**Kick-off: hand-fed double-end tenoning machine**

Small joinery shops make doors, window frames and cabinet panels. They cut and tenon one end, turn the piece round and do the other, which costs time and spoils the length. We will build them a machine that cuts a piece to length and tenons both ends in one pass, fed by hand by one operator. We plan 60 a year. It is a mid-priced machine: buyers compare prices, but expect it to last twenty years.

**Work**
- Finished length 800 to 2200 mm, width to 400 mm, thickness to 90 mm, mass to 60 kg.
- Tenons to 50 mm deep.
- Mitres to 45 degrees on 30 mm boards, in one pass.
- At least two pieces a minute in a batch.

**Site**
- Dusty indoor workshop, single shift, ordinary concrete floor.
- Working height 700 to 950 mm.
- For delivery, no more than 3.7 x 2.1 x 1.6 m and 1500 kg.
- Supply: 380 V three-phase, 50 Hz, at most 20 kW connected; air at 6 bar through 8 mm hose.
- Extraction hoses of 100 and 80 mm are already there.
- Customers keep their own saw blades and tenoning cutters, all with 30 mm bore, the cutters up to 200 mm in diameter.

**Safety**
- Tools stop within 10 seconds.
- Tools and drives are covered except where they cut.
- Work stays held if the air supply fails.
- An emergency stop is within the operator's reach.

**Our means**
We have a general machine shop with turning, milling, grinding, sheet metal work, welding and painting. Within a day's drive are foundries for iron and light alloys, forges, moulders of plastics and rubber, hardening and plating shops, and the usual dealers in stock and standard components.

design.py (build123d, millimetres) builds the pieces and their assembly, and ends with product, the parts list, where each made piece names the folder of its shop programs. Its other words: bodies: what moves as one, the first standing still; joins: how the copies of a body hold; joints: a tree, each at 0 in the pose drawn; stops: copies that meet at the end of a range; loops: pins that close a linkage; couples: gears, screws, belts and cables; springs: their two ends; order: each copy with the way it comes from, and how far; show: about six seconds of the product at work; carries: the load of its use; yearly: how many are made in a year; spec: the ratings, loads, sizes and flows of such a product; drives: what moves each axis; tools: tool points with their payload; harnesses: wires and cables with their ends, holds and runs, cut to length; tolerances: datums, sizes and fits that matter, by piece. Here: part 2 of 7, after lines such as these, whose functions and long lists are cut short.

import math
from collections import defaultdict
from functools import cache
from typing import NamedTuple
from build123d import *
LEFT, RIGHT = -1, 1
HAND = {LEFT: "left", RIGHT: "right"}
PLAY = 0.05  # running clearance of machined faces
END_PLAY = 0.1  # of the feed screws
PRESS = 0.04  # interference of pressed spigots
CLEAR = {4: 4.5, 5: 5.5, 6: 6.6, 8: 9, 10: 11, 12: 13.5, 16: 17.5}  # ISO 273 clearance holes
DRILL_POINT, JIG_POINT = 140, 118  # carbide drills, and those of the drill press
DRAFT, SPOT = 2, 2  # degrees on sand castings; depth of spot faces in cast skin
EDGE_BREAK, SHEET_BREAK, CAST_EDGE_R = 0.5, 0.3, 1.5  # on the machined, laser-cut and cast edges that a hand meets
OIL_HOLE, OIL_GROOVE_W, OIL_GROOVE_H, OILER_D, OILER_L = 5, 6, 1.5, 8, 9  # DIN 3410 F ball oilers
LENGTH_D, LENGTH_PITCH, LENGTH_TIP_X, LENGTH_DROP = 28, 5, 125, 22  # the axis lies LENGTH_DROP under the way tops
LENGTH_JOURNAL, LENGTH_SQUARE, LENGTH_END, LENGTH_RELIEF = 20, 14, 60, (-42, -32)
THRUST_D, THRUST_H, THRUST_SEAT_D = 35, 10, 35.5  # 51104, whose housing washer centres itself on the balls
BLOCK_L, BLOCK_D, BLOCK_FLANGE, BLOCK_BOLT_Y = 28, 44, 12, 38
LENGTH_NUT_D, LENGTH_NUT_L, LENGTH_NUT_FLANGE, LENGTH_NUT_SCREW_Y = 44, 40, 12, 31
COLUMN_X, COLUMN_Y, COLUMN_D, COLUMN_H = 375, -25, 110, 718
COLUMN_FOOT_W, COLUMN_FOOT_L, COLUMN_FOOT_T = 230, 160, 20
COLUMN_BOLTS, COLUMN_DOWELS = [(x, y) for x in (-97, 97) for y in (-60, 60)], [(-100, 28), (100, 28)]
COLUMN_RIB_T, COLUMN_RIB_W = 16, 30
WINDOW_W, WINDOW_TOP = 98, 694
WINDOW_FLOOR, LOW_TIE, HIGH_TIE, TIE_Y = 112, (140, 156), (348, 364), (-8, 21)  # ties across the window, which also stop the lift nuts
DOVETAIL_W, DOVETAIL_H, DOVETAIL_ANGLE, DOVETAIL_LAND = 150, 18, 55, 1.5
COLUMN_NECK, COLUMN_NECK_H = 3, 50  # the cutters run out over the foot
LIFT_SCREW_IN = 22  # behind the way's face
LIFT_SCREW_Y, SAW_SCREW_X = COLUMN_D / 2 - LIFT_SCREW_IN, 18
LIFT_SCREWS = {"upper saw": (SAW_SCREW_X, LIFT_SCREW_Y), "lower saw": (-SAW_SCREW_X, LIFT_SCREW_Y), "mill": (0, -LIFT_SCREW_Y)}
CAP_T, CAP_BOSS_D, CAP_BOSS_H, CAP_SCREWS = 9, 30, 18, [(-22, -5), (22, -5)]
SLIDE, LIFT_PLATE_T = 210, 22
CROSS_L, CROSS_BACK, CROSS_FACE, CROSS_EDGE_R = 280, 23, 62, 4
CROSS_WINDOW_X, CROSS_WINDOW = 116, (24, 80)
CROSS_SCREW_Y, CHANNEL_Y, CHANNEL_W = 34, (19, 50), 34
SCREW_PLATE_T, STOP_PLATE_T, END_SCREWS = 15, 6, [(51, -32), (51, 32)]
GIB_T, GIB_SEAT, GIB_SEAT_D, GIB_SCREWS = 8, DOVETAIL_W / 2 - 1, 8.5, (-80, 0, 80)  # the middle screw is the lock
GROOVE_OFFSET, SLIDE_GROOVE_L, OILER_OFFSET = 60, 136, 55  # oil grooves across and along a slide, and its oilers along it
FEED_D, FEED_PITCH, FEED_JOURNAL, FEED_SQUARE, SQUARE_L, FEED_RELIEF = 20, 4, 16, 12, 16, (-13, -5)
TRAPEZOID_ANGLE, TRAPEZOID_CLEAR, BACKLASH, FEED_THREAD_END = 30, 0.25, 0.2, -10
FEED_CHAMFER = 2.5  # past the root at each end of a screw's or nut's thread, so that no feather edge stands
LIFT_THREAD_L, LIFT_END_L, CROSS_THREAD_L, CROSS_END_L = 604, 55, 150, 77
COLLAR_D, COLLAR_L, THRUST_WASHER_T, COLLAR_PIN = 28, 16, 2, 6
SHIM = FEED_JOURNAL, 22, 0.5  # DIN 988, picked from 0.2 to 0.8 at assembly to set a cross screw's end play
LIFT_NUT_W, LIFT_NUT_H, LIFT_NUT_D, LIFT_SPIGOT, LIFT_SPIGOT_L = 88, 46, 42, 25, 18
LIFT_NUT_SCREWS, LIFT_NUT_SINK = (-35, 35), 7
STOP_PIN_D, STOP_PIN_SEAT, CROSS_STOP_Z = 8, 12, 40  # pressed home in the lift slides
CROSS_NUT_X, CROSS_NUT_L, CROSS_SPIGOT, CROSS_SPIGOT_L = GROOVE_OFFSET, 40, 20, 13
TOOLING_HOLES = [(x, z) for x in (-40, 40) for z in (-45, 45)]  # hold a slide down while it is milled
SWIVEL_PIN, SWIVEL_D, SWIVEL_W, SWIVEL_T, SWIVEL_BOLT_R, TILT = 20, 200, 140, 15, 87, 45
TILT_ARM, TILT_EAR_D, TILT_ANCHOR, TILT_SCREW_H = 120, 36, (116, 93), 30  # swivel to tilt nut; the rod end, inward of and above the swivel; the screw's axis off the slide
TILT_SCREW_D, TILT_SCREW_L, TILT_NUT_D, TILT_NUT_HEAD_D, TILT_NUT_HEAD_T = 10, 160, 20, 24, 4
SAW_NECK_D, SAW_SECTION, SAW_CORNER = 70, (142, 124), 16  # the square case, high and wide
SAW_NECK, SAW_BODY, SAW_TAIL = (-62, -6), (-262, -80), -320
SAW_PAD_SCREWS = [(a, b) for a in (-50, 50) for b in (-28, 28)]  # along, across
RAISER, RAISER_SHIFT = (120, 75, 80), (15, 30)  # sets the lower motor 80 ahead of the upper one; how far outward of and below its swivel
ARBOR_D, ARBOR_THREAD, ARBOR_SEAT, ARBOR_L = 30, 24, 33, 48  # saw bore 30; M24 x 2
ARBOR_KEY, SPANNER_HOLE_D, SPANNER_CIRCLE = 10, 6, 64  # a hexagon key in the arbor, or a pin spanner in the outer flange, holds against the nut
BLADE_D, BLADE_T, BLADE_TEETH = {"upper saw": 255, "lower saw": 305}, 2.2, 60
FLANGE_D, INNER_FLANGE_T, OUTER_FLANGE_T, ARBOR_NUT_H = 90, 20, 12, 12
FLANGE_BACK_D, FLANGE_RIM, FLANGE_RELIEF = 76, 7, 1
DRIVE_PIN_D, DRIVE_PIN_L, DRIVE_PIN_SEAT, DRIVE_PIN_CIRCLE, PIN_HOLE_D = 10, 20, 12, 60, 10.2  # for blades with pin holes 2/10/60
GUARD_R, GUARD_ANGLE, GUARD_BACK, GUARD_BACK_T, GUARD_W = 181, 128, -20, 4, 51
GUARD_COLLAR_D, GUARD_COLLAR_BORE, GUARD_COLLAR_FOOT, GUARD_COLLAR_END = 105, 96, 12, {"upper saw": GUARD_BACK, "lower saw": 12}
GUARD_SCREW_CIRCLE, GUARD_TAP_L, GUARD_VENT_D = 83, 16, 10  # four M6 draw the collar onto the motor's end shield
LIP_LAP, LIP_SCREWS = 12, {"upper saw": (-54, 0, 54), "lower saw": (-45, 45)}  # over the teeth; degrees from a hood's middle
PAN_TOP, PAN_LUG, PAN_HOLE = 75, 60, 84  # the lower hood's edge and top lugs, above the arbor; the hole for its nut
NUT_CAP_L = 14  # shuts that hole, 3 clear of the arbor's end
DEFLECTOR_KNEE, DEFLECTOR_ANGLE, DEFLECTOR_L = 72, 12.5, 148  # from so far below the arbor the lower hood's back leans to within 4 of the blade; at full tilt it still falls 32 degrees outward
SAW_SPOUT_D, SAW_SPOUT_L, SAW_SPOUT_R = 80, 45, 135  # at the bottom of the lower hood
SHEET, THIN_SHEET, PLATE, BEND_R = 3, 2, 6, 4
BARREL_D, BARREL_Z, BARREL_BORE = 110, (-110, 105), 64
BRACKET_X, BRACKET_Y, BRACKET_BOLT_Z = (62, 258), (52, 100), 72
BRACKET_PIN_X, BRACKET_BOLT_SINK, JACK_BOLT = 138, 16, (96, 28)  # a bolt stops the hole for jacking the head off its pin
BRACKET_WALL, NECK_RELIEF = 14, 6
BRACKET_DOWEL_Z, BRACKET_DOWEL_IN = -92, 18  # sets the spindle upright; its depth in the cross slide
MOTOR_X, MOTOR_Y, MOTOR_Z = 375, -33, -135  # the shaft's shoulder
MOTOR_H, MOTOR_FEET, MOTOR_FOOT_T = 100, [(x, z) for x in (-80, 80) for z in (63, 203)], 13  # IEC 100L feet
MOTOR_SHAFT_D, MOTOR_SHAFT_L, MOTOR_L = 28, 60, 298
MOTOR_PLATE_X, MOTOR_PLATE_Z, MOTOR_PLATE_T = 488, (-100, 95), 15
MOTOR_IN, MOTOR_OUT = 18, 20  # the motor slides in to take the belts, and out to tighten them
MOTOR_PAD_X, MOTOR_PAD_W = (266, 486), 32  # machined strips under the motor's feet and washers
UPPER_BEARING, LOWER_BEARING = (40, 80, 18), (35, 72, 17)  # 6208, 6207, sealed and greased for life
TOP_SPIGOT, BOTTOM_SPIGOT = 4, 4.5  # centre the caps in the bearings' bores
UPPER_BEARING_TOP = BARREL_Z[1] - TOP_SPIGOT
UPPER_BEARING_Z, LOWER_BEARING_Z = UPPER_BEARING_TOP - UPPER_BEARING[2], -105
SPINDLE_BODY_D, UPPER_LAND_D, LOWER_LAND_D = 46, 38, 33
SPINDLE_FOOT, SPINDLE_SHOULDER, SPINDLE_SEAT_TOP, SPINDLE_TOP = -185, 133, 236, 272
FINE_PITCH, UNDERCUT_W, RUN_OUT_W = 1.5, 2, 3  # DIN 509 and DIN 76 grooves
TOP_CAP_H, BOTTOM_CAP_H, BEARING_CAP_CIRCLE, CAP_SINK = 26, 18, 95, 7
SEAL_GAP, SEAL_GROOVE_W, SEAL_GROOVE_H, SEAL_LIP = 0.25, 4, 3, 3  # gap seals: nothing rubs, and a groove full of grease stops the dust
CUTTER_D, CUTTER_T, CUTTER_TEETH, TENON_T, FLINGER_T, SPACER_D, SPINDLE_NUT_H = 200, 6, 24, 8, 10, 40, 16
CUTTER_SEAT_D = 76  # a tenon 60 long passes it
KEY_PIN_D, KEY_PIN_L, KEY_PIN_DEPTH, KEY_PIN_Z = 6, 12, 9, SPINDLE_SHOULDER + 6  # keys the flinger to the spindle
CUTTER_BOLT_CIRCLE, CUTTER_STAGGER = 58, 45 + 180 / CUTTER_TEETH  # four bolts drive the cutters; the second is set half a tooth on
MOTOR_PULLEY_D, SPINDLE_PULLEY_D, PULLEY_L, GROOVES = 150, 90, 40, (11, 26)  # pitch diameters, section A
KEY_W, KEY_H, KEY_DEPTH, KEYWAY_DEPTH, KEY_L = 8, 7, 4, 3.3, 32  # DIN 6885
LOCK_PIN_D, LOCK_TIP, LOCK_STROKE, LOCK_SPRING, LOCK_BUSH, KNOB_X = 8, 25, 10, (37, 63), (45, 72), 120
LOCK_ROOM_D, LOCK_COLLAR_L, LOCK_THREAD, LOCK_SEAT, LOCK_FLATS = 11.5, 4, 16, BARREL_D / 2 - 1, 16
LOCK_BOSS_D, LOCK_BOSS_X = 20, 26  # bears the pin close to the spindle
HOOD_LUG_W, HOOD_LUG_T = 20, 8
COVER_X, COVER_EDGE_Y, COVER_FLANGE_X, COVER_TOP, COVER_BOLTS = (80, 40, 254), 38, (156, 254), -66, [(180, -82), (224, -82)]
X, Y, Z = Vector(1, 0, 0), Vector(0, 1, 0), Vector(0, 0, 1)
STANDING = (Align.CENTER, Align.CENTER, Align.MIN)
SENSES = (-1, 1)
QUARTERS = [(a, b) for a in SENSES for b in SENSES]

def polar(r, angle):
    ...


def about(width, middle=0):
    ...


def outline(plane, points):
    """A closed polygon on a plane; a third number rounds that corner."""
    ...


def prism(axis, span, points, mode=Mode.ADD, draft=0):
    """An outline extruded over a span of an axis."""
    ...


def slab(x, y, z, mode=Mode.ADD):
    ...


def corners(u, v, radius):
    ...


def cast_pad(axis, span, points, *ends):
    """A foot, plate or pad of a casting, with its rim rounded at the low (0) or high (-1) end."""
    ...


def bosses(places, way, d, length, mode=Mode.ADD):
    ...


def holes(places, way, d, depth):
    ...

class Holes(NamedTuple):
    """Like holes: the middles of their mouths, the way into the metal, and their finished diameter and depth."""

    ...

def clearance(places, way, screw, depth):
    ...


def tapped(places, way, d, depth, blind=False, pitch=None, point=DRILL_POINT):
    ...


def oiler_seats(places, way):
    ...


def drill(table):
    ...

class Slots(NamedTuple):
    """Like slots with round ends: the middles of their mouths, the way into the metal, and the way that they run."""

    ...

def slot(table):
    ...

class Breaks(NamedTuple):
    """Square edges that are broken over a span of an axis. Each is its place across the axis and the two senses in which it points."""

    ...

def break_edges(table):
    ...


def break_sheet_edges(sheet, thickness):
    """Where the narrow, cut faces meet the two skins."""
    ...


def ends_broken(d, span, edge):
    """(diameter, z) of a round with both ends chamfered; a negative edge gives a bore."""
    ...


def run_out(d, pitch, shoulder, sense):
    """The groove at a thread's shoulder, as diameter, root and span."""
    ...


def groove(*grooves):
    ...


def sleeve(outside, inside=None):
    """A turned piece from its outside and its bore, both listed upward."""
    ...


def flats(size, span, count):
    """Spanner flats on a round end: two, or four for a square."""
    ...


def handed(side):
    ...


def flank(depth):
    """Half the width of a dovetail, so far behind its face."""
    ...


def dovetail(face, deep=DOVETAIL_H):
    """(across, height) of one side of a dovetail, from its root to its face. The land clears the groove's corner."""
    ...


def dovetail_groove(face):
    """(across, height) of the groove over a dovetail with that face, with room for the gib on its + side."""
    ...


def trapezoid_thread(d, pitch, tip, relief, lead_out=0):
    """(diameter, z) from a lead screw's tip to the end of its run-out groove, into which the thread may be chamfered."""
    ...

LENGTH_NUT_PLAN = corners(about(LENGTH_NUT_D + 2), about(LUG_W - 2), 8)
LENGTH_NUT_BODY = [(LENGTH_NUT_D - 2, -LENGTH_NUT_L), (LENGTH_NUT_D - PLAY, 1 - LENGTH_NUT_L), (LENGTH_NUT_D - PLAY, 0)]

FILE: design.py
LENGTH_NUT_HOLES = {
    "thread": tapped([(0, 0, -LENGTH_NUT_L)], Z, LENGTH_D, LENGTH_NUT_L + LENGTH_NUT_FLANGE, pitch=LENGTH_PITCH),
    "screws": clearance([(0, y, LENGTH_NUT_FLANGE) for y in about(2 * LENGTH_NUT_SCREW_Y)], -Z, 8, LENGTH_NUT_FLANGE),
    **{f"oil hole on the {hand}": Holes("drilled", [(-side * LENGTH_NUT_D / 2, 0, -LENGTH_NUT_L / 2)], side * X, OIL_HOLE, 10) for side, hand in HAND.items()},
}


@cache
def make_length_nut():
    with BuildPart() as nut:
        prism(Z, (0, LENGTH_NUT_FLANGE), LENGTH_NUT_PLAN)
        sleeve(LENGTH_NUT_BODY)
        drill(LENGTH_NUT_HOLES)
    return nut.part


BLOCK_H = BLOCK_L - 1
BLOCK_HOLES = {
    "journal": Holes("reamed", [(0, 0, 0)], Z, LENGTH_JOURNAL + 2 * PLAY, BLOCK_H),
    "inner thrust bearing": Holes("sunk", [(0, 0, 0)], Z, THRUST_SEAT_D, THRUST_H + 1, lead=0.5),
    "bolts": clearance([(0, y, 0) for y in about(2 * BLOCK_BOLT_Y)], Z, 10, BLOCK_FLANGE + SPOT),
    "outer thrust bearing": Holes("sunk", [(0, 0, BLOCK_H)], -Z, THRUST_SEAT_D, THRUST_H - 1, lead=0.5),
    "bolt seats": Holes("sunk", [(0, y, BLOCK_FLANGE + SPOT) for y in about(2 * BLOCK_BOLT_Y)], -Z, 22, SPOT),
}
BLOCK_PLAN = corners(about(BLOCK_D + 8), about(2 * BLOCK_BOLT_Y + 30), 14)


def bossed_plate(plan, thick, places, d, height, stock=0):
    """A small sand casting that is parted at its sole, with stock on the sole and on the bosses."""
    with BuildPart() as casting:
        prism(Z, (-stock, thick), plan, draft=DRAFT)
        with BuildSketch(Plane.XY.offset(thick)):
            with Locations(*places):
                Circle(d / 2)
        extrude(amount=height + stock - thick, taper=DRAFT)
        fillet(casting.faces().filter_by(Plane.XY).sort_by(Axis.Z)[1].edges(), 1.5)
    return casting.part


def bearing_block_casting(stock=0):
    return bossed_plate(BLOCK_PLAN, BLOCK_FLANGE + SPOT, [(0, 0)], BLOCK_D, BLOCK_H, stock)


@cache
def make_bearing_block():
    with BuildPart() as block:
        add(bearing_block_casting())
        drill(BLOCK_HOLES)
    return block.part


# ======================================================================== Columns and slides

COLUMN_WAY = dovetail(COLUMN_D / 2, DOVETAIL_H + DOVETAIL_LAND)  # the flanks run on into a relief
COLUMN_LEDGE = [(flank(DOVETAIL_H), COLUMN_WAY[0][1] - EDGE_BREAK), (flank(DOVETAIL_H) - EDGE_BREAK, COLUMN_WAY[0][1])]  # its broken edge
COLUMN_HOLES = {
    "lift screws": Holes("drilled", [(x, y, COLUMN_H) for x, y in LIFT_SCREWS.values()], -Z, FEED_D + 2, COLUMN_H - WINDOW_TOP),
    "cap screws": tapped([(x, y, COLUMN_H) for x, y in CAP_SCREWS], -Z, 8, COLUMN_H - WINDOW_TOP),
    "bolts": clearance([(x, y, 0) for x, y in COLUMN_BOLTS], Z, 12, COLUMN_FOOT_T + SPOT),
    "bolt seats": Holes("sunk", [(x, y, COLUMN_FOOT_T + SPOT) for x, y in COLUMN_BOLTS], -Z, 28, SPOT),
}
COLUMN_DOWEL_HOLES = {"dowels": Holes("reamed", [(x, y, COLUMN_FOOT_T + SPOT) for x, y in COLUMN_DOWELS], -Z, 8, COLUMN_FOOT_T + SPOT)}


def column_ends(half):
    """The edges at both ends of the ways, so far to either side."""
    return [(a * half, z, a, b) for a in SENSES for z, b in zip((COLUMN_NECK_H, COLUMN_H), SENSES)]


COLUMN_BREAKS = {
    "dovetails": Breaks(Z, (COLUMN_NECK_H, COLUMN_H), [(a * flank(DOVETAIL_LAND), b * COLUMN_D / 2, a, b) for a, b in QUARTERS]),
    "sides of the window": Breaks(Z, (WINDOW_FLOOR, WINDOW_TOP), [(a * WINDOW_W / 2, b * COLUMN_D / 2, -a, b) for a, b in QUARTERS]),
    "ends of the window": Breaks(X, about(WINDOW_W), [(a * COLUMN_D / 2, z, a, b) for a in SENSES for z, b in zip((WINDOW_TOP, WINDOW_FLOOR), SENSES)]),
    "ends of the ways": Breaks(X, about(DOVETAIL_W), column_ends(COLUMN_D / 2)),
    **{f"ends of the sides, {name} the ribs": Breaks(Y, (b * COLUMN_RIB_T / 2, b * COLUMN_WAY[0][1]), column_ends(flank(DOVETAIL_H))) for name, b in zip(("behind", "before"), SENSES)},
}


@cache
def column_casting():
    root, foot = flank(DOVETAIL_H), COLUMN_FOOT_T + SPOT
    quarter = [*COLUMN_LEDGE, *COLUMN_WAY]
    half = [(x, -y) for x, y in reversed(quarter)] + quarter
    with BuildPart() as casting:
        prism(Z, (COLUMN_NECK_H, COLUMN_H), half + [(-x, -y) for x, y in half])
        prism(Z, (0, COLUMN_NECK_H), corners(about(2 * root - COLUMN_NECK), about(COLUMN_D - 2 * COLUMN_NECK), 4))
        prism(Z, (0, foot), corners(about(COLUMN_FOOT_W), about(COLUMN_FOOT_L), 14))
        fillet(casting.edges().filter_by_position(Axis.Z, foot - 1, foot + 1), 3)
        with BuildPart() as ribs:
            prism(Y, about(COLUMN_RIB_T), [(-root - COLUMN_RIB_W, foot), (root + COLUMN_RIB_W, foot), (root + 4, COLUMN_H), (-root - 4, COLUMN_H)])
            fillet(ribs.edges().group_by(SortBy.LENGTH)[-1], CAST_EDGE_R)
        prism(Y, about(COLUMN_D), corners(about(WINDOW_W), (WINDOW_FLOOR, WINDOW_TOP), 4), Mode.SUBTRACT)
        prism(X, about(WINDOW_W), corners(TIE_Y, LOW_TIE, 2))
        prism(X, about(WINDOW_W), corners([-y for y in reversed(TIE_Y)], HIGH_TIE, 2))
        prism(Z, (0, WINDOW_FLOOR - 14), corners(about(WINDOW_W), about(COLUMN_D - 30), 8), Mode.SUBTRACT)  # hollow foot
    return casting.part


@cache
def make_column():
    with BuildPart() as column:
        add(column_casting())
        break_edges(COLUMN_BREAKS)
        drill(COLUMN_HOLES | COLUMN_DOWEL_HOLES)
    return column.part


CAP_X, CAP_Y = SAW_SCREW_X + 20, LIFT_SCREW_Y + 20
CAP_PLAN = [(-20, -CAP_Y, 12), (20, -CAP_Y, 12), (CAP_X, -12, 12), (CAP_X, CAP_Y, 16), (-CAP_X, CAP_Y, 16), (-CAP_X, -12, 12)]
CAP_HOLES = {
    "journals": Holes("reamed", [(x, y, CAP_BOSS_H) for x, y in LIFT_SCREWS.values()], -Z, FEED_JOURNAL, CAP_BOSS_H),
    "screw seats": Holes("sunk", [(x, y, CAP_T + SPOT) for x, y in CAP_SCREWS], -Z, 15, SPOT),
    "screws": clearance([(x, y, CAP_T) for x, y in CAP_SCREWS], -Z, 8, CAP_T),
}


def column_cap_casting(stock=0):
    return bossed_plate(CAP_PLAN, CAP_T + SPOT, LIFT_SCREWS.values(), CAP_BOSS_D, CAP_BOSS_H, stock)


@cache
def make_column_cap():
    with BuildPart() as cap:
        add(column_cap_casting())
        drill(CAP_HOLES)
    return cap.part


def oil_ways(floor, level, sideways, along):
    """From an oiler in each side of a slide, a hole leads in and another down to an oil groove."""
    table = {"oil outlets": Holes("drilled", [sideways * u + along * OILER_OFFSET + Y * floor for u in about(2 * GROOVE_OFFSET)], Y, OIL_HOLE - 1, level - floor, blind=True)}
    for sense, name in ((1, "gib side"), (-1, "plain side")):
        mouth = [sideways * (sense * SLIDE / 2) + along * OILER_OFFSET + Y * level]
        table[f"oiler, {name}"] = oiler_seats(mouth, -sense * sideways)
        table[f"oil hole, {name}"] = Holes("drilled", mouth, -sense * sideways, OIL_HOLE, SLIDE / 2 - GROOVE_OFFSET + 3, blind=True)
    return table


def tooling_holes(face, way, thick=0):
    """Seats for screw heads under a slide's face and, with its thickness, the holes through it."""
    places = [(x, face, z) for x, z in TOOLING_HOLES]
    return clearance(places, way, 6, thick) if thick else Holes("drilled", places, way, 13, 6, blind=True, point=JIG_POINT)


def oil_grooves(floor, sideways, along):
    return {"oil grooves": Slots([sideways * u + Y * floor for u in about(2 * GROOVE_OFFSET)], Y, along, SLIDE_GROOVE_L, OIL_GROOVE_W, OIL_GROOVE_H)}


LIFT_BACK, LIFT_FACE = 1 - DOVETAIL_H, LIFT_PLATE_T + DOVETAIL_H
LIFT_PLAN = corners(about(SLIDE), about(SLIDE), 5)
LIFT_SLOTS = oil_grooves(PLAY, X, Z)
LIFT_TOOLING = {"heads": tooling_holes(LIFT_FACE, -Y), "holes": tooling_holes(LIFT_FACE, -Y, LIFT_FACE)}
LIFT_HOLES = {
    "lift nut": Holes("bored", [(0, CHANNEL_Y[0], 0)], -Y, LIFT_SPIGOT, CHANNEL_Y[0] + 1),
    "heads of the nut's screws": Holes("sunk", [(x, CHANNEL_Y[0], 0) for x in LIFT_NUT_SCREWS], -Y, 11, LIFT_NUT_SINK),
    "nut's screws": clearance([(x, CHANNEL_Y[0], 0) for x in LIFT_NUT_SCREWS], -Y, 6, CHANNEL_Y[0]),
    "lift stop": Holes("bored", [(0, LIFT_PLATE_T / 2, SLIDE / 2)], -Z, STOP_PIN_D, STOP_PIN_SEAT),
    "cross stop": Holes("bored", [(SLIDE / 2, LIFT_FACE - DOVETAIL_H / 2, CROSS_STOP_Z)], -X, STOP_PIN_D, STOP_PIN_SEAT),
    "cross nut": Holes("bored", [(CROSS_NUT_X, CHANNEL_Y[0], 0)], -Y, CROSS_SPIGOT, CROSS_SPIGOT_L + 1),
    "oil hole to the cross nut": Holes("drilled", [(CROSS_NUT_X, PLAY, 0)], Y, OIL_HOLE - 1, CHANNEL_Y[0] - CROSS_SPIGOT_L),
    "gib screws": tapped([(SLIDE / 2, -DOVETAIL_H / 2, z) for z in GIB_SCREWS], -X, 8, SLIDE / 2 - GIB_SEAT),
    **oil_ways(PLAY, LIFT_PLATE_T / 2, X, Z),
}


@cache
def make_lift_slide():
    side = [(y, z) for z, y in dovetail(LIFT_FACE)]
    with BuildPart() as slide:
        prism(Y, (LIFT_BACK, LIFT_PLATE_T), LIFT_PLAN)
        prism(X, about(SLIDE), side + [(y, -z) for y, z in reversed(side)])
        prism(Z, about(SLIDE), dovetail_groove(0), Mode.SUBTRACT)
        slab(about(SLIDE), (CHANNEL_Y[0], LIFT_FACE), about(CHANNEL_W), Mode.SUBTRACT)
        slot(LIFT_SLOTS)
        drill(LIFT_HOLES | LIFT_TOOLING)
    return slide.part


def swivel_bolts(lean):
    """(x, z) of the two bolts in a swivel plate's curved slots."""
    return [polar(SWIVEL_BOLT_R, angle + lean * TILT / 2) for angle in (90, 270)]


CROSS_WINDOWS = [corners(about(CROSS_WINDOW[0], x), about(CROSS_WINDOW[1]), 7) for x in about(2 * CROSS_WINDOW_X)]
CROSS_SLOTS = oil_grooves(LIFT_FACE + PLAY, Z, X)
CROSS_TOOLING = {"front heads": tooling_holes(CROSS_FACE, -Y), "rear heads": tooling_holes(LIFT_FACE, Y), "holes": tooling_holes(CROSS_FACE, -Y, CROSS_FACE - LIFT_FACE)}
CROSS_HOLES = {
    "swivel pin": Holes("reamed", [(0, CROSS_FACE, 0)], -Y, SWIVEL_PIN, CROSS_FACE - CHANNEL_Y[1]),
    "bolts of a saw": tapped([(x, CROSS_FACE, z) for lean in (-1, 1) for x, z in swivel_bolts(lean)], -Y, 10, 15.5, blind=True),
    "rod end of a saw": tapped([(x, CROSS_FACE, z) for x in about(2 * TILT_ANCHOR[0]) for z in about(2 * TILT_ANCHOR[1])], -Y, TILT_SCREW_D, 21, blind=True),  # one for each hand and head
    "bolts of a spindle housing": tapped([(0, CROSS_FACE, z) for z in about(2 * BRACKET_BOLT_Z)], -Y, 12, 21, blind=True),
    "dowel of a spindle housing": Holes("reamed", [(0, CROSS_FACE, BRACKET_DOWEL_Z)], -Y, 8, BRACKET_DOWEL_IN, blind=True),
    "gib screws": tapped([(x, LIFT_FACE - DOVETAIL_H / 2, SLIDE / 2) for x in GIB_SCREWS], -Z, 8, SLIDE / 2 - GIB_SEAT),
    **{f"{plate} plate": tapped([(end * CROSS_L / 2, y, z) for y, z in END_SCREWS], -end * X, 8, 20, blind=True) for end, plate in ((-1, "stop"), (1, "screw"))},
    **oil_ways(LIFT_FACE + PLAY, (LIFT_FACE + CROSS_FACE) / 2, Z, X),
}


@cache
def make_cross_slide():
    with BuildPart() as slide:
        prism(X, about(CROSS_L), corners((CROSS_BACK, CROSS_FACE), about(SLIDE), CROSS_EDGE_R))
        prism(X, about(CROSS_L), [(y, z) for z, y in dovetail_groove(LIFT_FACE)], Mode.SUBTRACT)
        slab(about(CROSS_L), (LIFT_FACE, CHANNEL_Y[1]), about(CHANNEL_W), Mode.SUBTRACT)
        for window in CROSS_WINDOWS:
            prism(Y, (LIFT_FACE, CROSS_FACE), window, Mode.SUBTRACT)
        slot(CROSS_SLOTS)
        drill(CROSS_HOLES | CROSS_TOOLING)
    return slide.part


GIB_FACE = [(flank(depth) + PLAY, -depth) for depth in (0.5, DOVETAIL_H - 1.5)]
GIB_SECTION = GIB_FACE + [(x + GIB_T, y) for x, y in reversed(GIB_FACE)]
GIB_HOLES = {"screw seats": Holes("sunk", [(GIB_SEAT + GIB_T, -DOVETAIL_H / 2, z) for z in GIB_SCREWS], -X, GIB_SEAT_D, GIB_T)}


@cache
def make_gib(length):
    with BuildPart() as gib:
        prism(Z, about(length), GIB_SECTION)
        drill(GIB_HOLES)
    return gib.part


END_PLATE_PLAN = corners(about(SLIDE), (CROSS_BACK, CROSS_FACE), CROSS_EDGE_R)
SCREW_PLATE_HOLES = {
    "journal": Holes("reamed", [(0, CROSS_SCREW_Y, SCREW_PLATE_T)], -Z, FEED_JOURNAL, SCREW_PLATE_T),
    "screws": clearance([(x, y, SCREW_PLATE_T) for y, x in END_SCREWS], -Z, 8, SCREW_PLATE_T),
    "screw heads": Holes("sunk", [(x, y, SCREW_PLATE_T) for y, x in END_SCREWS], -Z, 14, SCREW_PLATE_T - STOP_PLATE_T),
}


@cache
def make_screw_plate():
    with BuildPart() as plate:
        prism(Z, (0, SCREW_PLATE_T), END_PLATE_PLAN)
        bosses([(0, CROSS_SCREW_Y, 0)], Z, COLLAR_D + 6, SCREW_PLATE_T)
        fillet(plate.edges().filter_by(Axis.Z).sort_by_distance((0, CROSS_BACK, 0))[:2], 5)
        drill(SCREW_PLATE_HOLES)
    return plate.part


@cache
def make_stop_plate():
    with BuildPart() as plate:
        prism(Z, (0, STOP_PLATE_T), END_PLATE_PLAN)
        holes([(x, y, 0) for y, x in END_SCREWS], Z, CLEAR[8], STOP_PLATE_T)
    return plate.part


FEED_CORE, FEED_DEPTH = FEED_D - FEED_PITCH, FEED_PITCH / 2 + TRAPEZOID_CLEAR


def feed_groove_width(depth, inside):
    """The width of the thread's groove, so far under its crests. The nut has the backlash."""
    return FEED_PITCH / 2 + (FEED_PITCH / 2 - 2 * depth) * math.tan(math.radians(TRAPEZOID_ANGLE / 2)) + BACKLASH * inside


def feed_groove(end, length, inside=False):
    """The right-hand groove of a screw or nut, turn by turn downward from a point of its axis."""
    side = [(FEED_CORE / 2 + depth if inside else FEED_D / 2 - depth, feed_groove_width(depth, inside) / 2) for depth in (-0.5, FEED_DEPTH)]
    with BuildPart(mode=Mode.PRIVATE) as turn:
        sweep(outline(Plane.XZ, side + [(r, -z) for r, z in reversed(side)]), Edge.make_helix(FEED_PITCH, FEED_PITCH, FEED_D / 2), is_frenet=True)
    with Locations(*[end - Z * (FEED_PITCH * k) for k in range(1, math.ceil(length / FEED_PITCH) + 2)]):
        add(turn.part, clean=False, mode=Mode.SUBTRACT)


class FeedScrew(NamedTuple):
    """A lift or cross screw. z = 0 is the shoulder: the thread lies below it, and above it the bearing, the collar and the square."""

    thread: float
    end: float
    bearing: float

    def outside(self):
        journal = FEED_JOURNAL - PLAY
        return [*trapezoid_thread(FEED_D, FEED_PITCH, -self.thread, FEED_RELIEF, FEED_CHAMFER), (FEED_D, 0), (journal, 0), (journal, self.end - 1), (journal - 2, self.end)]

    def holes(self):
        return {"collar pin": Holes("drilled", [(0, FEED_JOURNAL / 2, self.bearing + COLLAR_L / 2)], -Y, COLLAR_PIN, FEED_JOURNAL)}


LIFT_SCREW = FeedScrew(LIFT_THREAD_L, LIFT_END_L, CAP_BOSS_H + THRUST_WASHER_T + END_PLAY)
CROSS_SCREW = FeedScrew(CROSS_THREAD_L, CROSS_END_L, SCREW_PLATE_T + 2 * THRUST_WASHER_T + SHIM[2] + END_PLAY)


@cache
def make_feed_screw(size):
    with BuildPart() as screw:
        sleeve(size.outside())
        flats(FEED_SQUARE, (size.end - SQUARE_L, size.end), 4)
        drill(size.holes())
        feed_groove(Z * FEED_THREAD_END, size.thread + FEED_THREAD_END)
    return screw.part


COLLAR = ends_broken(COLLAR_D, (0, COLLAR_L), 1), ends_broken(FEED_JOURNAL, (0, COLLAR_L), -0.5)
COLLAR_HOLES = {"pin": Holes("drilled", [(0, COLLAR_D / 2, COLLAR_L / 2)], -Y, COLLAR_PIN, COLLAR_D)}


@cache
def make_screw_collar():
    with BuildPart() as collar:
        sleeve(*COLLAR)
        drill(COLLAR_HOLES)
    return collar.part


@cache
def make_ring(bore, outside, height):
    with BuildPart() as ring:
        Cylinder(outside / 2, height, align=STANDING)
        Hole(bore / 2)
    return ring.part


THRUST_WASHER = FEED_JOURNAL + 0.2, COLLAR_D, THRUST_WASHER_T


def make_thrust_washer():
    return make_ring(*THRUST_WASHER)


class BlockNut(NamedTuple):
    """A bronze block, wide along x and long along the screw, from its back to its seat along y; a spigot on the seat carries the load into the slide."""

    wide: float
    long: float
    back: float
    seat: float
    spigot: float
    tip: float
    screw: Vector
    holes: dict = {}

    def plan(self):
        return corners(about(self.wide), about(self.long), 3)

    def core(self):
        return {"core of the thread": Holes("drilled", [self.screw + Z * (self.long / 2)], -Z, FEED_CORE, self.long)}

    def run_up(self):
        """From the middle to where the groove begins, a whole number of turns away."""
        return FEED_PITCH * (math.ceil(self.long / 2 / FEED_PITCH) + 1)


MILL_LIFT_NUT = BlockNut(LIFT_NUT_W, LIFT_NUT_H, -LIFT_NUT_D, PLAY, LIFT_SPIGOT - PLAY, LIFT_SPIGOT_L, -Y * LIFT_SCREW_IN, {
    "screws": tapped([(x, PLAY, 0) for x in LIFT_NUT_SCREWS], -Y, 6, 15, blind=True)})
SAW_LIFT_NUT = MILL_LIFT_NUT._replace(screw=Vector(SAW_SCREW_X, -LIFT_SCREW_IN), holes=MILL_LIFT_NUT.holes | {
    "passage of the other screw": Holes("drilled", [(-SAW_SCREW_X, -LIFT_SCREW_IN, LIFT_NUT_H / 2)], -Z, FEED_D + 2, LIFT_NUT_H)})
CROSS_NUT_SEAT = CHANNEL_Y[0] - CROSS_SCREW_Y
CROSS_NUT = BlockNut(CHANNEL_W - 2, CROSS_NUT_L, -CROSS_NUT_SEAT, CROSS_NUT_SEAT, CROSS_SPIGOT + PRESS, CROSS_NUT_SEAT - CROSS_SPIGOT_L, Vector(), {
    "oil hole": Holes("drilled", [(0, CROSS_NUT_SEAT - CROSS_SPIGOT_L, 0)], Y, OIL_HOLE, CROSS_SPIGOT_L + 9)})


def make_block_nut(size):
    with BuildPart() as nut:
        prism(Y, (size.back, size.seat), size.plan())
        bosses([Y * size.seat], Y * (size.tip - size.seat), size.spigot, abs(size.tip - size.seat))
        chamfer(nut.edges().filter_by_position(Axis.Y, *about(1, size.tip)), 1)
        drill(size.core())
        chamfer(nut.edges(Select.LAST).filter_by(GeomType.CIRCLE), FEED_CHAMFER)
        drill(size.holes)
        feed_groove(size.screw + Z * size.run_up(), size.run_up() + size.long / 2, inside=True)
    return nut.part


SWIVEL_PIN_SEAT = CHANNEL_Y[1] - CROSS_FACE
SWIVEL_PIN_OUTSIDE = [(SWIVEL_PIN - 1, SWIVEL_PIN_SEAT), (SWIVEL_PIN + PRESS, SWIVEL_PIN_SEAT + 1), (SWIVEL_PIN + PRESS, -0.5), (SWIVEL_PIN - PLAY, 0), (SWIVEL_PIN - PLAY, SWIVEL_T - 3), (SWIVEL_PIN - 2, SWIVEL_T - 2)]


@cache
def make_swivel_pin():
    with BuildPart() as pin:
        sleeve(SWIVEL_PIN_OUTSIDE)
    return pin.part


# ======================================================================== Saw heads


def tilt_nut_at(tilt=0):
    """(outward, upward) from the swivel."""
    return Vector(polar(TILT_ARM, 180 - TILT / 2 + tilt))


def swivel_ear(shift):
    """The lower plates, which are the shifted ones, have x outward and y downward."""
    x, y, _ = tilt_nut_at()
    return Vector(x, -y) if any(shift) else Vector(-x, y)

def swivel_holes(shift):
    screws, ear = [Vector(at) + shift for at in SAW_PAD_SCREWS], [swivel_ear(shift)]
    return {"pin": Holes("reamed", [(0, 0, 0)], Z, SWIVEL_PIN, SWIVEL_T), "tilt nut": Holes("reamed", ear, Z, TILT_NUT_D, SWIVEL_T),
            "head of the tilt nut": Holes("sunk", ear, Z, TILT_NUT_HEAD_D + 2, TILT_NUT_HEAD_T + 0.5),
            "motor screws": clearance(screws, Z, 8, SWIVEL_T), "screw heads": Holes("sunk", screws, Z, 14, 9)}


def swivel_slots(width):
    sweep = TILT - math.degrees((CLEAR[10] - 10) / SWIVEL_BOLT_R)  # the slots' ends stop the tilt
    with BuildSketch() as slots:
        for middle in (90, 270):
            SlotArc(Edge.make_three_point_arc(*[polar(SWIVEL_BOLT_R, middle + k * sweep / 2) for k in (-1, 0, 1)]), width)
    return slots.sketch


@cache
def make_swivel_plate(shift=(0, 0), side=RIGHT):
    with BuildPart() as plate:
        with BuildSketch() as plan:
            Circle(SWIVEL_D / 2)
            with Locations(X * shift[0]):
                Rectangle(SWIVEL_W, SWIVEL_D, mode=Mode.INTERSECT)
            fillet(plan.vertices().filter_by(lambda corner: abs(corner.X) > 1), 10)
            ear = swivel_ear(shift)
            SlotCenterPoint(ear / 2, ear, TILT_EAR_D)
            fillet(plan.vertices().filter_by_position(Axis.X, *about(1, shift[0] + math.copysign(SWIVEL_W / 2, ear.X))).sort_by_distance(ear / 2)[:2], 8)
            add(swivel_slots(CLEAR[10]), mode=Mode.SUBTRACT)
        extrude(amount=SWIVEL_T)
        drill(swivel_holes(shift))
        handed(side)
    return plate.part


TILT_NUT = [*ends_broken(TILT_NUT_HEAD_D, (0.5, TILT_NUT_HEAD_T + 0.5), 0.5), (TILT_NUT_D - PLAY, TILT_NUT_HEAD_T + 0.5), *ends_broken(TILT_NUT_D - PLAY, (0, TILT_SCREW_H + TILT_NUT_D / 2), 1)[2:]]
TILT_NUT_HOLES = {"tilt screw": tapped([(0, TILT_NUT_D / 2, TILT_SCREW_H)], -Y, TILT_SCREW_D, TILT_NUT_D)}


@cache
def make_tilt_nut():
    with BuildPart() as nut:  # turns in the swivel plate's ear, which its head keeps it in
        sleeve(TILT_NUT)
        drill(TILT_NUT_HOLES)
    return nut.part


RAISER_HOLES = {"motor screws": clearance([(x, y, RAISER[2]) for x, y in SAW_PAD_SCREWS], -Z, 8, RAISER[2])}


@cache
def make_saw_raiser():
    with BuildPart() as raiser:
        Box(*RAISER, align=STANDING)
        drill(RAISER_HOLES)
    return raiser.part


class Ring(NamedTuple):
    """A turned piece with a bore: both profiles listed upward, its other holes, and the width of its keyway."""

    outside: list
    inside: list
    holes: dict = {}
    key: float = 0

    def bore(self):
        return min(d for d, *_ in self.inside)

    def span(self):
        return self.outside[0][1], self.outside[-1][1]


def make_turned(size):
    with BuildPart() as ring:
        sleeve(size.outside, size.inside)
        drill(size.holes)
        if size.key:
            slab(about(size.key), (0, size.bore() / 2 + KEYWAY_DEPTH), size.span(), Mode.SUBTRACT)
    return ring.part


def plain_ring(bore, d, high, holes={}, edge=0.5):
    return Ring(ends_broken(d, (0, high), edge), ends_broken(bore, (0, high), -0.5), holes)


def blade_flange(thick, fit, d, depth, key=0, more={}):
    """Relieved, so that only the rim bears on the blade. The blind holes of both flanges shut the drive pins in."""
    floor, relief = thick - FLANGE_RELIEF, FLANGE_D - 2 * FLANGE_RIM
    return Ring([(FLANGE_BACK_D, 0), (FLANGE_D, thick - 7), (FLANGE_D, thick - 0.5), (FLANGE_D - 1, thick)],
                [(ARBOR_D + 1, 0), (ARBOR_D, 0.5), (ARBOR_D, floor), (relief - 2 * FLANGE_RELIEF, floor), (relief, thick)],
                {"holes of the drive pins": Holes(fit, [(x, 0, floor) for x in about(DRIVE_PIN_CIRCLE)], -Z, d, depth, blind=True), **more}, key)


INNER_FLANGE = blade_flange(INNER_FLANGE_T, "reamed", DRIVE_PIN_D, DRIVE_PIN_SEAT, KEY_W)
OUTER_FLANGE = blade_flange(OUTER_FLANGE_T, "drilled", PIN_HOLE_D, 5, more={
    "holes for a pin spanner": Holes("drilled", [(0, y, OUTER_FLANGE_T) for y in about(SPANNER_CIRCLE)], -Z, SPANNER_HOLE_D, OUTER_FLANGE_T)})


def guard_sector(inner, outer):
    with BuildSketch() as sector:
        Circle(outer)
        Circle(inner, mode=Mode.SUBTRACT)
        Polygon((0, 0), *[polar(2 * outer, 90 + k * GUARD_ANGLE / 2) for k in (-1, 0, 1)], align=None, mode=Mode.INTERSECT)
    return sector.sketch


@cache
def make_upper_hood_back():
    hub = GUARD_COLLAR_D / 2 + 6
    with BuildPart() as back:
        with BuildSketch() as plan:
            add(guard_sector(SAW_NECK_D / 2, GUARD_R))
            Circle(hub)
            fillet([plan.vertices().sort_by_distance((*polar(hub, angle), 0))[0] for angle in about(GUARD_ANGLE, 90)], 10)
        extrude(amount=GUARD_BACK_T)
        Hole(GUARD_COLLAR_BORE / 2)
        break_sheet_edges(back, GUARD_BACK_T)
    return back.part


@cache
def make_saw_hood_rim():
    with BuildPart() as rim:
        extrude(guard_sector(GUARD_R - THIN_SHEET, GUARD_R), GUARD_W)
        break_sheet_edges(rim, THIN_SHEET)
    return rim.part


def pan_plan(top, inset=0):
    """The lower hood, with y downward: half round, with upright sides that reach so far above the arbor."""
    r = GUARD_R - inset
    with BuildSketch() as plan:
        with BuildLine():
            ThreePointArc((r, 0), (0, r), (-r, 0))
            Polyline((-r, 0), (-r, -top), (r, -top), (r, 0))
        make_face()
    return plan.sketch


PAN_R, PAN_SPOUT_HOLE = GUARD_R - THIN_SHEET, SAW_SPOUT_D - 2 * THIN_SHEET - 1
KNEE_W, KNEE_AXIS = 2 * math.sqrt(PAN_R**2 - DEFLECTOR_KNEE**2), Axis((0, DEFLECTOR_KNEE, GUARD_BACK_T + BEND_R), -X)
DEFLECTOR_COS, DEFLECTOR_SIN = polar(1, DEFLECTOR_ANGLE)
RIM_BEVEL, RIM_BEVEL_START = DEFLECTOR_L * DEFLECTOR_SIN, 1  # the bevel begins clear of the rolled part


def pan_back_plan():
    """The flat part of the lower hood's back, below its knee."""
    with BuildSketch() as plan:
        Circle(PAN_R)
        with Locations((0, DEFLECTOR_KNEE)):
            Rectangle(2 * PAN_R, PAN_R, align=(Align.CENTER, Align.MIN), mode=Mode.INTERSECT)
        with Locations((0, SAW_SPOUT_R)):
            Circle(PAN_SPOUT_HOLE / 2, mode=Mode.SUBTRACT)
    return plan.sketch


def deflector_plan():
    """The leaning part, from the bend upward along -y. The collar passes through it."""
    arbor = (DEFLECTOR_KNEE - (BEND_R + GUARD_BACK_T / 2) * DEFLECTOR_SIN) / DEFLECTOR_COS
    level, hole = DEFLECTOR_KNEE / DEFLECTOR_COS, GUARD_COLLAR_D + 2 * PLAY
    with BuildSketch() as plan:
        with BuildLine():
            Polyline((0, -DEFLECTOR_L), (PAN_R, -DEFLECTOR_L), (PAN_R, -level))
            TangentArc((PAN_R, -level), (KNEE_W / 2, 0), tangent=Y)
            Line((KNEE_W / 2, 0), (0, 0))
            mirror(about=Plane.YZ)
        make_face()
        with Locations((0, -arbor)):
            SlotOverall((hole + GUARD_BACK_T * DEFLECTOR_SIN) / DEFLECTOR_COS, hole, rotation=90, mode=Mode.SUBTRACT)
    return plan.sketch


@cache
def make_lower_hood_back():
    with BuildPart() as back:
        extrude(pan_back_plan(), GUARD_BACK_T)
        revolve(back.faces().sort_by(Axis.Y)[0], KNEE_AXIS, DEFLECTOR_ANGLE)
        extrude((Pos(0, DEFLECTOR_KNEE) * deflector_plan()).rotate(KNEE_AXIS, DEFLECTOR_ANGLE), GUARD_BACK_T, dir=(0, DEFLECTOR_SIN, DEFLECTOR_COS))
        chamfer(back.faces().sort_by(Axis.Y)[0].edges().filter_by(Axis.X), SHEET_BREAK)
    return back.part


@cache
def make_lower_hood_rim():
    with BuildPart() as rim:
        with BuildSketch():
            add(pan_plan(PAN_TOP))
            add(pan_plan(PAN_TOP, THIN_SHEET), mode=Mode.SUBTRACT)
        extrude(amount=GUARD_BACK_T + GUARD_W)
        prism(X, about(2 * GUARD_R), [(-RIM_BEVEL_START, 0), (-PAN_TOP, 0), (-PAN_TOP, RIM_BEVEL)], Mode.SUBTRACT)  # so it stays under the work at full tilt
        break_sheet_edges(rim, THIN_SHEET)
    return rim.part


def lip_lugs(head):
    """The lugs inside a hood's rim: the middle of each, and its way to the rim."""
    inside, half = GUARD_R - THIN_SHEET, HOOD_LUG_W / 2
    on_round = [(way * (math.sqrt(inside**2 - half**2) - half), way) for way in (Vector(polar(1, 90 + angle)) for angle in LIP_SCREWS[head])]
    return on_round + [(way * (inside - half) - Y * PAN_LUG, way) for way in (-X, X) if head == "lower saw"]


@cache
def make_saw_hood_lip(head):
    with BuildPart() as lip:  # covers the teeth on the table's side, and comes off for a change of blades
        if head == "upper saw":
            extrude(guard_sector(BLADE_D[head] / 2 - LIP_LAP, GUARD_R), THIN_SHEET)
        else:
            extrude(pan_plan(PAN_TOP), THIN_SHEET)
            Hole(PAN_HOLE / 2)
        break_sheet_edges(lip, THIN_SHEET)
        holes([at for at, _ in lip_lugs(head)], Z, CLEAR[5], THIN_SHEET)
    return lip.part


def make_saw_spout():  # takes an 80 extraction hose
    return make_ring(SAW_SPOUT_D - 2 * THIN_SHEET, SAW_SPOUT_D, SAW_SPOUT_L)


NUT_CAP_D = PAN_HOLE + 2 * SHEET


def make_nut_cap_ring():
    return make_ring(PAN_HOLE, NUT_CAP_D, NUT_CAP_L)


@cache
def make_nut_cap_lid():
    with BuildPart() as lid:
        Cylinder(NUT_CAP_D / 2, THIN_SHEET, align=STANDING)
    return lid.part


GUARD_SCREWS = [polar(GUARD_SCREW_CIRCLE / 2, 45 + 90 * k) for k in range(4)]


def guard_collar(head):
    """A cup: the motor's neck centres its foot, and the end shield sets the hood's distance from the blade."""
    length, neck = GUARD_COLLAR_END[head] - SAW_NECK[0], SAW_NECK_D + 0.3
    vent = Holes("drilled", [(0, GUARD_COLLAR_D / 2, GUARD_COLLAR_FOOT + GUARD_VENT_D)], -Y, GUARD_VENT_D, 6)
    return Ring(ends_broken(GUARD_COLLAR_D, (0, length), 0.5), [(neck + 2, 0), (neck, 1), (neck, GUARD_COLLAR_FOOT), (GUARD_COLLAR_BORE, GUARD_COLLAR_FOOT), (GUARD_COLLAR_BORE, length)],
                {"screws": clearance([(x, y, 0) for x, y in GUARD_SCREWS], Z, 6, GUARD_COLLAR_FOOT), **({"inlet of the air that sweeps the cup": vent} if head == "lower saw" else {})})


# ======================================================================== Milling heads

CAP_BOLTS = [polar(BEARING_CAP_CIRCLE / 2, 45 + 90 * k) for k in range(4)]
MOTOR_SEAT = MOTOR_Y + MOTOR_H, MOTOR_Y + MOTOR_H + MOTOR_PLATE_T
MOTOR_ROWS = [MOTOR_Z + z for _, z in MOTOR_FEET[:2]]
MOTOR_SLOT, MOTOR_SLOT_X = MOTOR_IN + MOTOR_OUT, (MOTOR_OUT - MOTOR_IN) / 2
HOUSING_SLOTS = {"slots that tighten the belts": Slots([(MOTOR_X + MOTOR_SLOT_X + x, MOTOR_SEAT[0], MOTOR_Z + z) for x, z in MOTOR_FEET], Y, X, MOTOR_SLOT + CLEAR[10], CLEAR[10], MOTOR_PLATE_T)}
HOUSING_HOLES = {
    "swivel pin": Holes("bored", [(BRACKET_PIN_X, BRACKET_Y[1], 0)], -Y, SWIVEL_PIN, 16),
    "dowel pin": Holes("reamed", [(BRACKET_PIN_X, BRACKET_Y[1], BRACKET_DOWEL_Z)], -Y, 8, 14, blind=True),
    "bolts": clearance([(BRACKET_PIN_X, BRACKET_Y[1], z) for z in about(2 * BRACKET_BOLT_Z)], -Y, 12, BRACKET_Y[1] - BRACKET_Y[0]),
    "bolt heads": Holes("sunk", [(BRACKET_PIN_X, BRACKET_Y[0], z) for z in about(2 * BRACKET_BOLT_Z)], Y, 26, BRACKET_BOLT_SINK),
    "cover and jack bolts": tapped([(x, BRACKET_Y[0] + BRACKET_WALL, z) for x, z in (*COVER_BOLTS, JACK_BOLT)], -Y, 8, BRACKET_WALL),
    "upper bearing": Holes("bored", [Z * BARREL_Z[1]], -Z, UPPER_BEARING[1], BARREL_Z[1] - UPPER_BEARING_Z, lead=1),
    "top cap screws": tapped([(x, y, BARREL_Z[1]) for x, y in CAP_BOLTS], -Z, 6, 15, blind=True),
    "lower bearing, which floats": Holes("bored", [Z * BARREL_Z[0]], Z, LOWER_BEARING[1], LOWER_BEARING_Z + LOWER_BEARING[2] + 0.5 - BARREL_Z[0], lead=1),
    "bottom cap screws": tapped([(x, y, BARREL_Z[0]) for x, y in CAP_BOLTS], Z, 6, 17, blind=True),
}
HOUSING_TIES = [(25, 80), (176, 77)]  # tie bolts pass through two hollows while the barrel is bored
HOUSING_EDGE_HOLES = {f"{name} tie holes": clearance([(x, y, up * SLIDE / 2) for x, y in HOUSING_TIES], -up * Z, 6, 24) for name, up in (("upper", 1), ("lower", -1))}
LOCK_HOLES = {
    "bush": tapped([X * LOCK_SEAT], -X, LOCK_THREAD, LOCK_SEAT - LOCK_BUSH[0] + 1, blind=True, pitch=FINE_PITCH, point=JIG_POINT),
    "spring": Holes("drilled", [X * LOCK_SEAT], -X, LOCK_ROOM_D, LOCK_SEAT - LOCK_SPRING[0] - 0.3, blind=True, point=JIG_POINT),
    "lock pin": Holes("reamed", [X * LOCK_SEAT], -X, LOCK_PIN_D, LOCK_SEAT - LOCK_TIP),
}


@cache
def housing_casting():
    (face, back), (near, far), wall = BRACKET_Y, BRACKET_X, BRACKET_WALL
    neck, web = back - NECK_RELIEF, face + 12
    with BuildPart() as casting:
        slab(BRACKET_X, BRACKET_Y, about(SLIDE))
        fillet(casting.edges().filter_by(lambda e: e.center().Y < back - 1), 5)
        prism(Z, about(SLIDE - 10), [(0, 0), (45, 20), (near - 10, web, 6), (near + 6, web), (near + 6, neck), (0, neck, 4)])
        bosses([Z * BARREL_Z[0]], Z, BARREL_D, BARREL_Z[1] - BARREL_Z[0])
        cast_pad(Y, (MOTOR_SEAT[0] + SPOT, MOTOR_SEAT[1] - SPOT), corners((far - 12, MOTOR_PLATE_X), MOTOR_PLATE_Z, 6), 0, -1)
        for z in MOTOR_ROWS:
            cast_pad(Y, MOTOR_SEAT, corners(MOTOR_PAD_X, about(MOTOR_PAD_W, z), 8), 0, -1)
        with BuildPart() as ribs:
            for z in about(64):
                prism(Z, about(10, z), [(far - 6, MOTOR_SEAT[0] + 3), (MOTOR_PLATE_X - 6, MOTOR_SEAT[0] + 3), (MOTOR_PLATE_X - 6, MOTOR_SEAT[1] + 2), (far - 6, back - 4)])
            fillet(ribs.edges().group_by(SortBy.LENGTH)[-1], CAST_EDGE_R)
        with BuildPart(mode=Mode.SUBTRACT) as rooms:  # hollow from behind
            for x in ((near + 12, BRACKET_PIN_X - 19), (BRACKET_PIN_X + 19, far - 12)):
                slab(x, (face + wall, back), (wall - SLIDE / 2 - 3, SLIDE / 2 - wall - 8))
            slab((12, 38), (BARREL_D / 2, back), about(SLIDE - 2 * wall - 10))
            fillet(rooms.edges().filter_by(lambda e: e.center().Y < back - 1), 6)
        Hole(BARREL_BORE / 2)
        bosses([X * LOCK_BOSS_X], X, LOCK_BOSS_D, LOCK_SPRING[0] - LOCK_BOSS_X)
        holes([X * LOCK_SEAT], X, 20, 2)
    return casting.part


@cache
def make_spindle_housing(side):
    with BuildPart() as housing:
        add(housing_casting())
        drill(HOUSING_HOLES | HOUSING_EDGE_HOLES | LOCK_HOLES)
        slot(HOUSING_SLOTS)
        handed(side)
    return housing.part


SPINDLE_END, PULLEY_SHOULDER, LOWER_SHOULDER = SPINDLE_FOOT + 1, SPINDLE_FOOT + PULLEY_L, LOWER_BEARING_Z + LOWER_BEARING[2]
SPINDLE_SEATS = [  # ground: diameter and span, for the pulley, both bearings and the cutters' bore 30
    (MOTOR_SHAFT_D - 0.02, (SPINDLE_END, PULLEY_SHOULDER)), (LOWER_BEARING[0], (LOWER_BEARING_Z + 1, LOWER_SHOULDER)),
    (UPPER_BEARING[0], (UPPER_BEARING_Z, UPPER_BEARING_TOP - 1)), (ARBOR_D - 0.02, (SPINDLE_SHOULDER, SPINDLE_SEAT_TOP))]
SPINDLE_THREADS = [(LOWER_BEARING[0], (LOWER_BEARING_Z - 13, LOWER_BEARING_Z + 1 - RUN_OUT_W)), (UPPER_BEARING[0], (UPPER_BEARING_TOP - 1 + RUN_OUT_W, UPPER_BEARING_TOP + 15)),
                   (ARBOR_THREAD, (SPINDLE_SEAT_TOP + RUN_OUT_W, SPINDLE_TOP))]
SPINDLE_LANDS = [(LOWER_LAND_D, (PULLEY_SHOULDER, SPINDLE_THREADS[0][1][0])), (SPINDLE_BODY_D, (LOWER_SHOULDER, UPPER_BEARING_Z)), (UPPER_LAND_D, (SPINDLE_THREADS[1][1][1], SPINDLE_SHOULDER))]
SPINDLE_GROOVES = [*[(d, round(d - 0.6, 1), (low, low + UNDERCUT_W) if low > 0 else (high - UNDERCUT_W, high)) for d, (low, high) in SPINDLE_SEATS],
                   *[run_out(d, FINE_PITCH, *((low, -1) if low > 0 else (high, 1))) for d, (low, high) in SPINDLE_THREADS]]
SPINDLE_SLOTS = {"keyway": Slots([(0, MOTOR_SHAFT_D / 2, SPINDLE_FOOT + PULLEY_L / 2)], -Y, Z, KEY_L, KEY_W, KEY_DEPTH)}
SPINDLE_HOLES = {
    "pulley bolt": tapped([Z * SPINDLE_END], Z, 10, 24, blind=True),
    "key pin": Holes("reamed", [(0, ARBOR_D / 2, KEY_PIN_Z)], -Y, KEY_PIN_D, KEY_PIN_DEPTH, blind=True),
    **{f"{name} seat of the lock pin": Holes("sunk", [way * (SPINDLE_BODY_D / 2)], -way, LOCK_PIN_D + 0.5, SPINDLE_BODY_D / 2 - LOCK_TIP + LOCK_STROKE) for name, way in (("first", X), ("second", -X))},
}


def spindle_outside(stock=0):
    steps = sorted([*[(d + 2 * stock, span) for d, span in SPINDLE_SEATS], *SPINDLE_THREADS, *SPINDLE_LANDS], key=lambda step: step[1])
    return [*ends_broken(*steps[0], 1.5 + stock)[:2], *[(d, z) for d, span in steps for z in span][1:-1], *ends_broken(*steps[-1], 1.5)[2:]]


@cache
def make_spindle():
    with BuildPart() as spindle:
        sleeve(spindle_outside())
        groove(*SPINDLE_GROOVES)
        slot(SPINDLE_SLOTS)
        drill(SPINDLE_HOLES)
    return spindle.part


def grease_groove(land, height):
    return land + 2 * SEAL_GAP, land + 2 * SEAL_GROOVE_H, (height - SEAL_LIP - SEAL_GROOVE_W, height - SEAL_LIP)


def bearing_cap(height, room, nut, land, bearing, spigot, step, more):
    """Covers the lock nut, and has a spigot in the bearing's bore. The upper cap has a step for the hood."""
    seat, rim = bearing[1] - PLAY, height - step
    foot = [(seat - 1, -spigot), (seat, 0.5 - spigot), (seat, 0)]
    crown = [(CUTTER_SEAT_D, rim), *ends_broken(CUTTER_SEAT_D, (rim, height), 1)[2:]] if step else []
    screws = [(x, y, rim) for x, y in CAP_BOLTS]
    return Ring([*foot, (BARREL_D, 0), (BARREL_D, rim - 1), (BARREL_D - 2, rim), *crown], [(room, -spigot), (room, nut), (land + 2 * SEAL_GAP, nut), (land + 2 * SEAL_GAP, height)],
                {"screws": clearance(screws, -Z, 6, rim), "screw heads": Holes("sunk", screws, -Z, 11, CAP_SINK), **more})


CASE_SCREWS = [polar(BEARING_CAP_CIRCLE / 2, 90 * k) for k in range(4)]
HOOD_SCREWS = [polar(BEARING_CAP_CIRCLE / 2, 90 * k) for k in (-1, 0, 1)]
TOP_CAP = bearing_cap(TOP_CAP_H, 70, 16 - TOP_SPIGOT, UPPER_LAND_D, UPPER_BEARING, TOP_SPIGOT, PLATE, {"hood screws": tapped([(x, y, TOP_CAP_H - PLATE) for x, y in HOOD_SCREWS], -Z, 6, 12, blind=True)})
BOTTOM_CAP = bearing_cap(BOTTOM_CAP_H, 62, 8.5, LOWER_LAND_D, LOWER_BEARING, BOTTOM_SPIGOT, 0, {"belt case screws": tapped([(x, y, BOTTOM_CAP_H) for x, y in CASE_SCREWS], -Z, 6, 12, blind=True)})


def make_bearing_cap(size, land):
    with BuildPart() as cap:  # forms a gap seal with the spindle's land
        add(make_turned(size))
        _, root, span = grease_groove(land, size.span()[1])
        holes([Z * span[0]], Z, root, SEAL_GROOVE_W)
    return cap.part


def cutter_bolts(z):
    return [(*polar(CUTTER_BOLT_CIRCLE / 2, 45 + 90 * k), z) for k in range(4)]


FLINGER = Ring(ends_broken(CUTTER_SEAT_D, (0, FLINGER_T), 0.5), ends_broken(ARBOR_D, (0, FLINGER_T), -0.5),
               {"cutter bolts": tapped(cutter_bolts(FLINGER_T), -Z, 8, FLINGER_T)}, KEY_PIN_D + PLAY)  # the cutters' seat, which also throws dust off the top cap
TENON_SPACER = plain_ring(ARBOR_D, CUTTER_SEAT_D, TENON_T, {"cutter bolts": clearance(cutter_bolts(TENON_T), -Z, 8, TENON_T)})
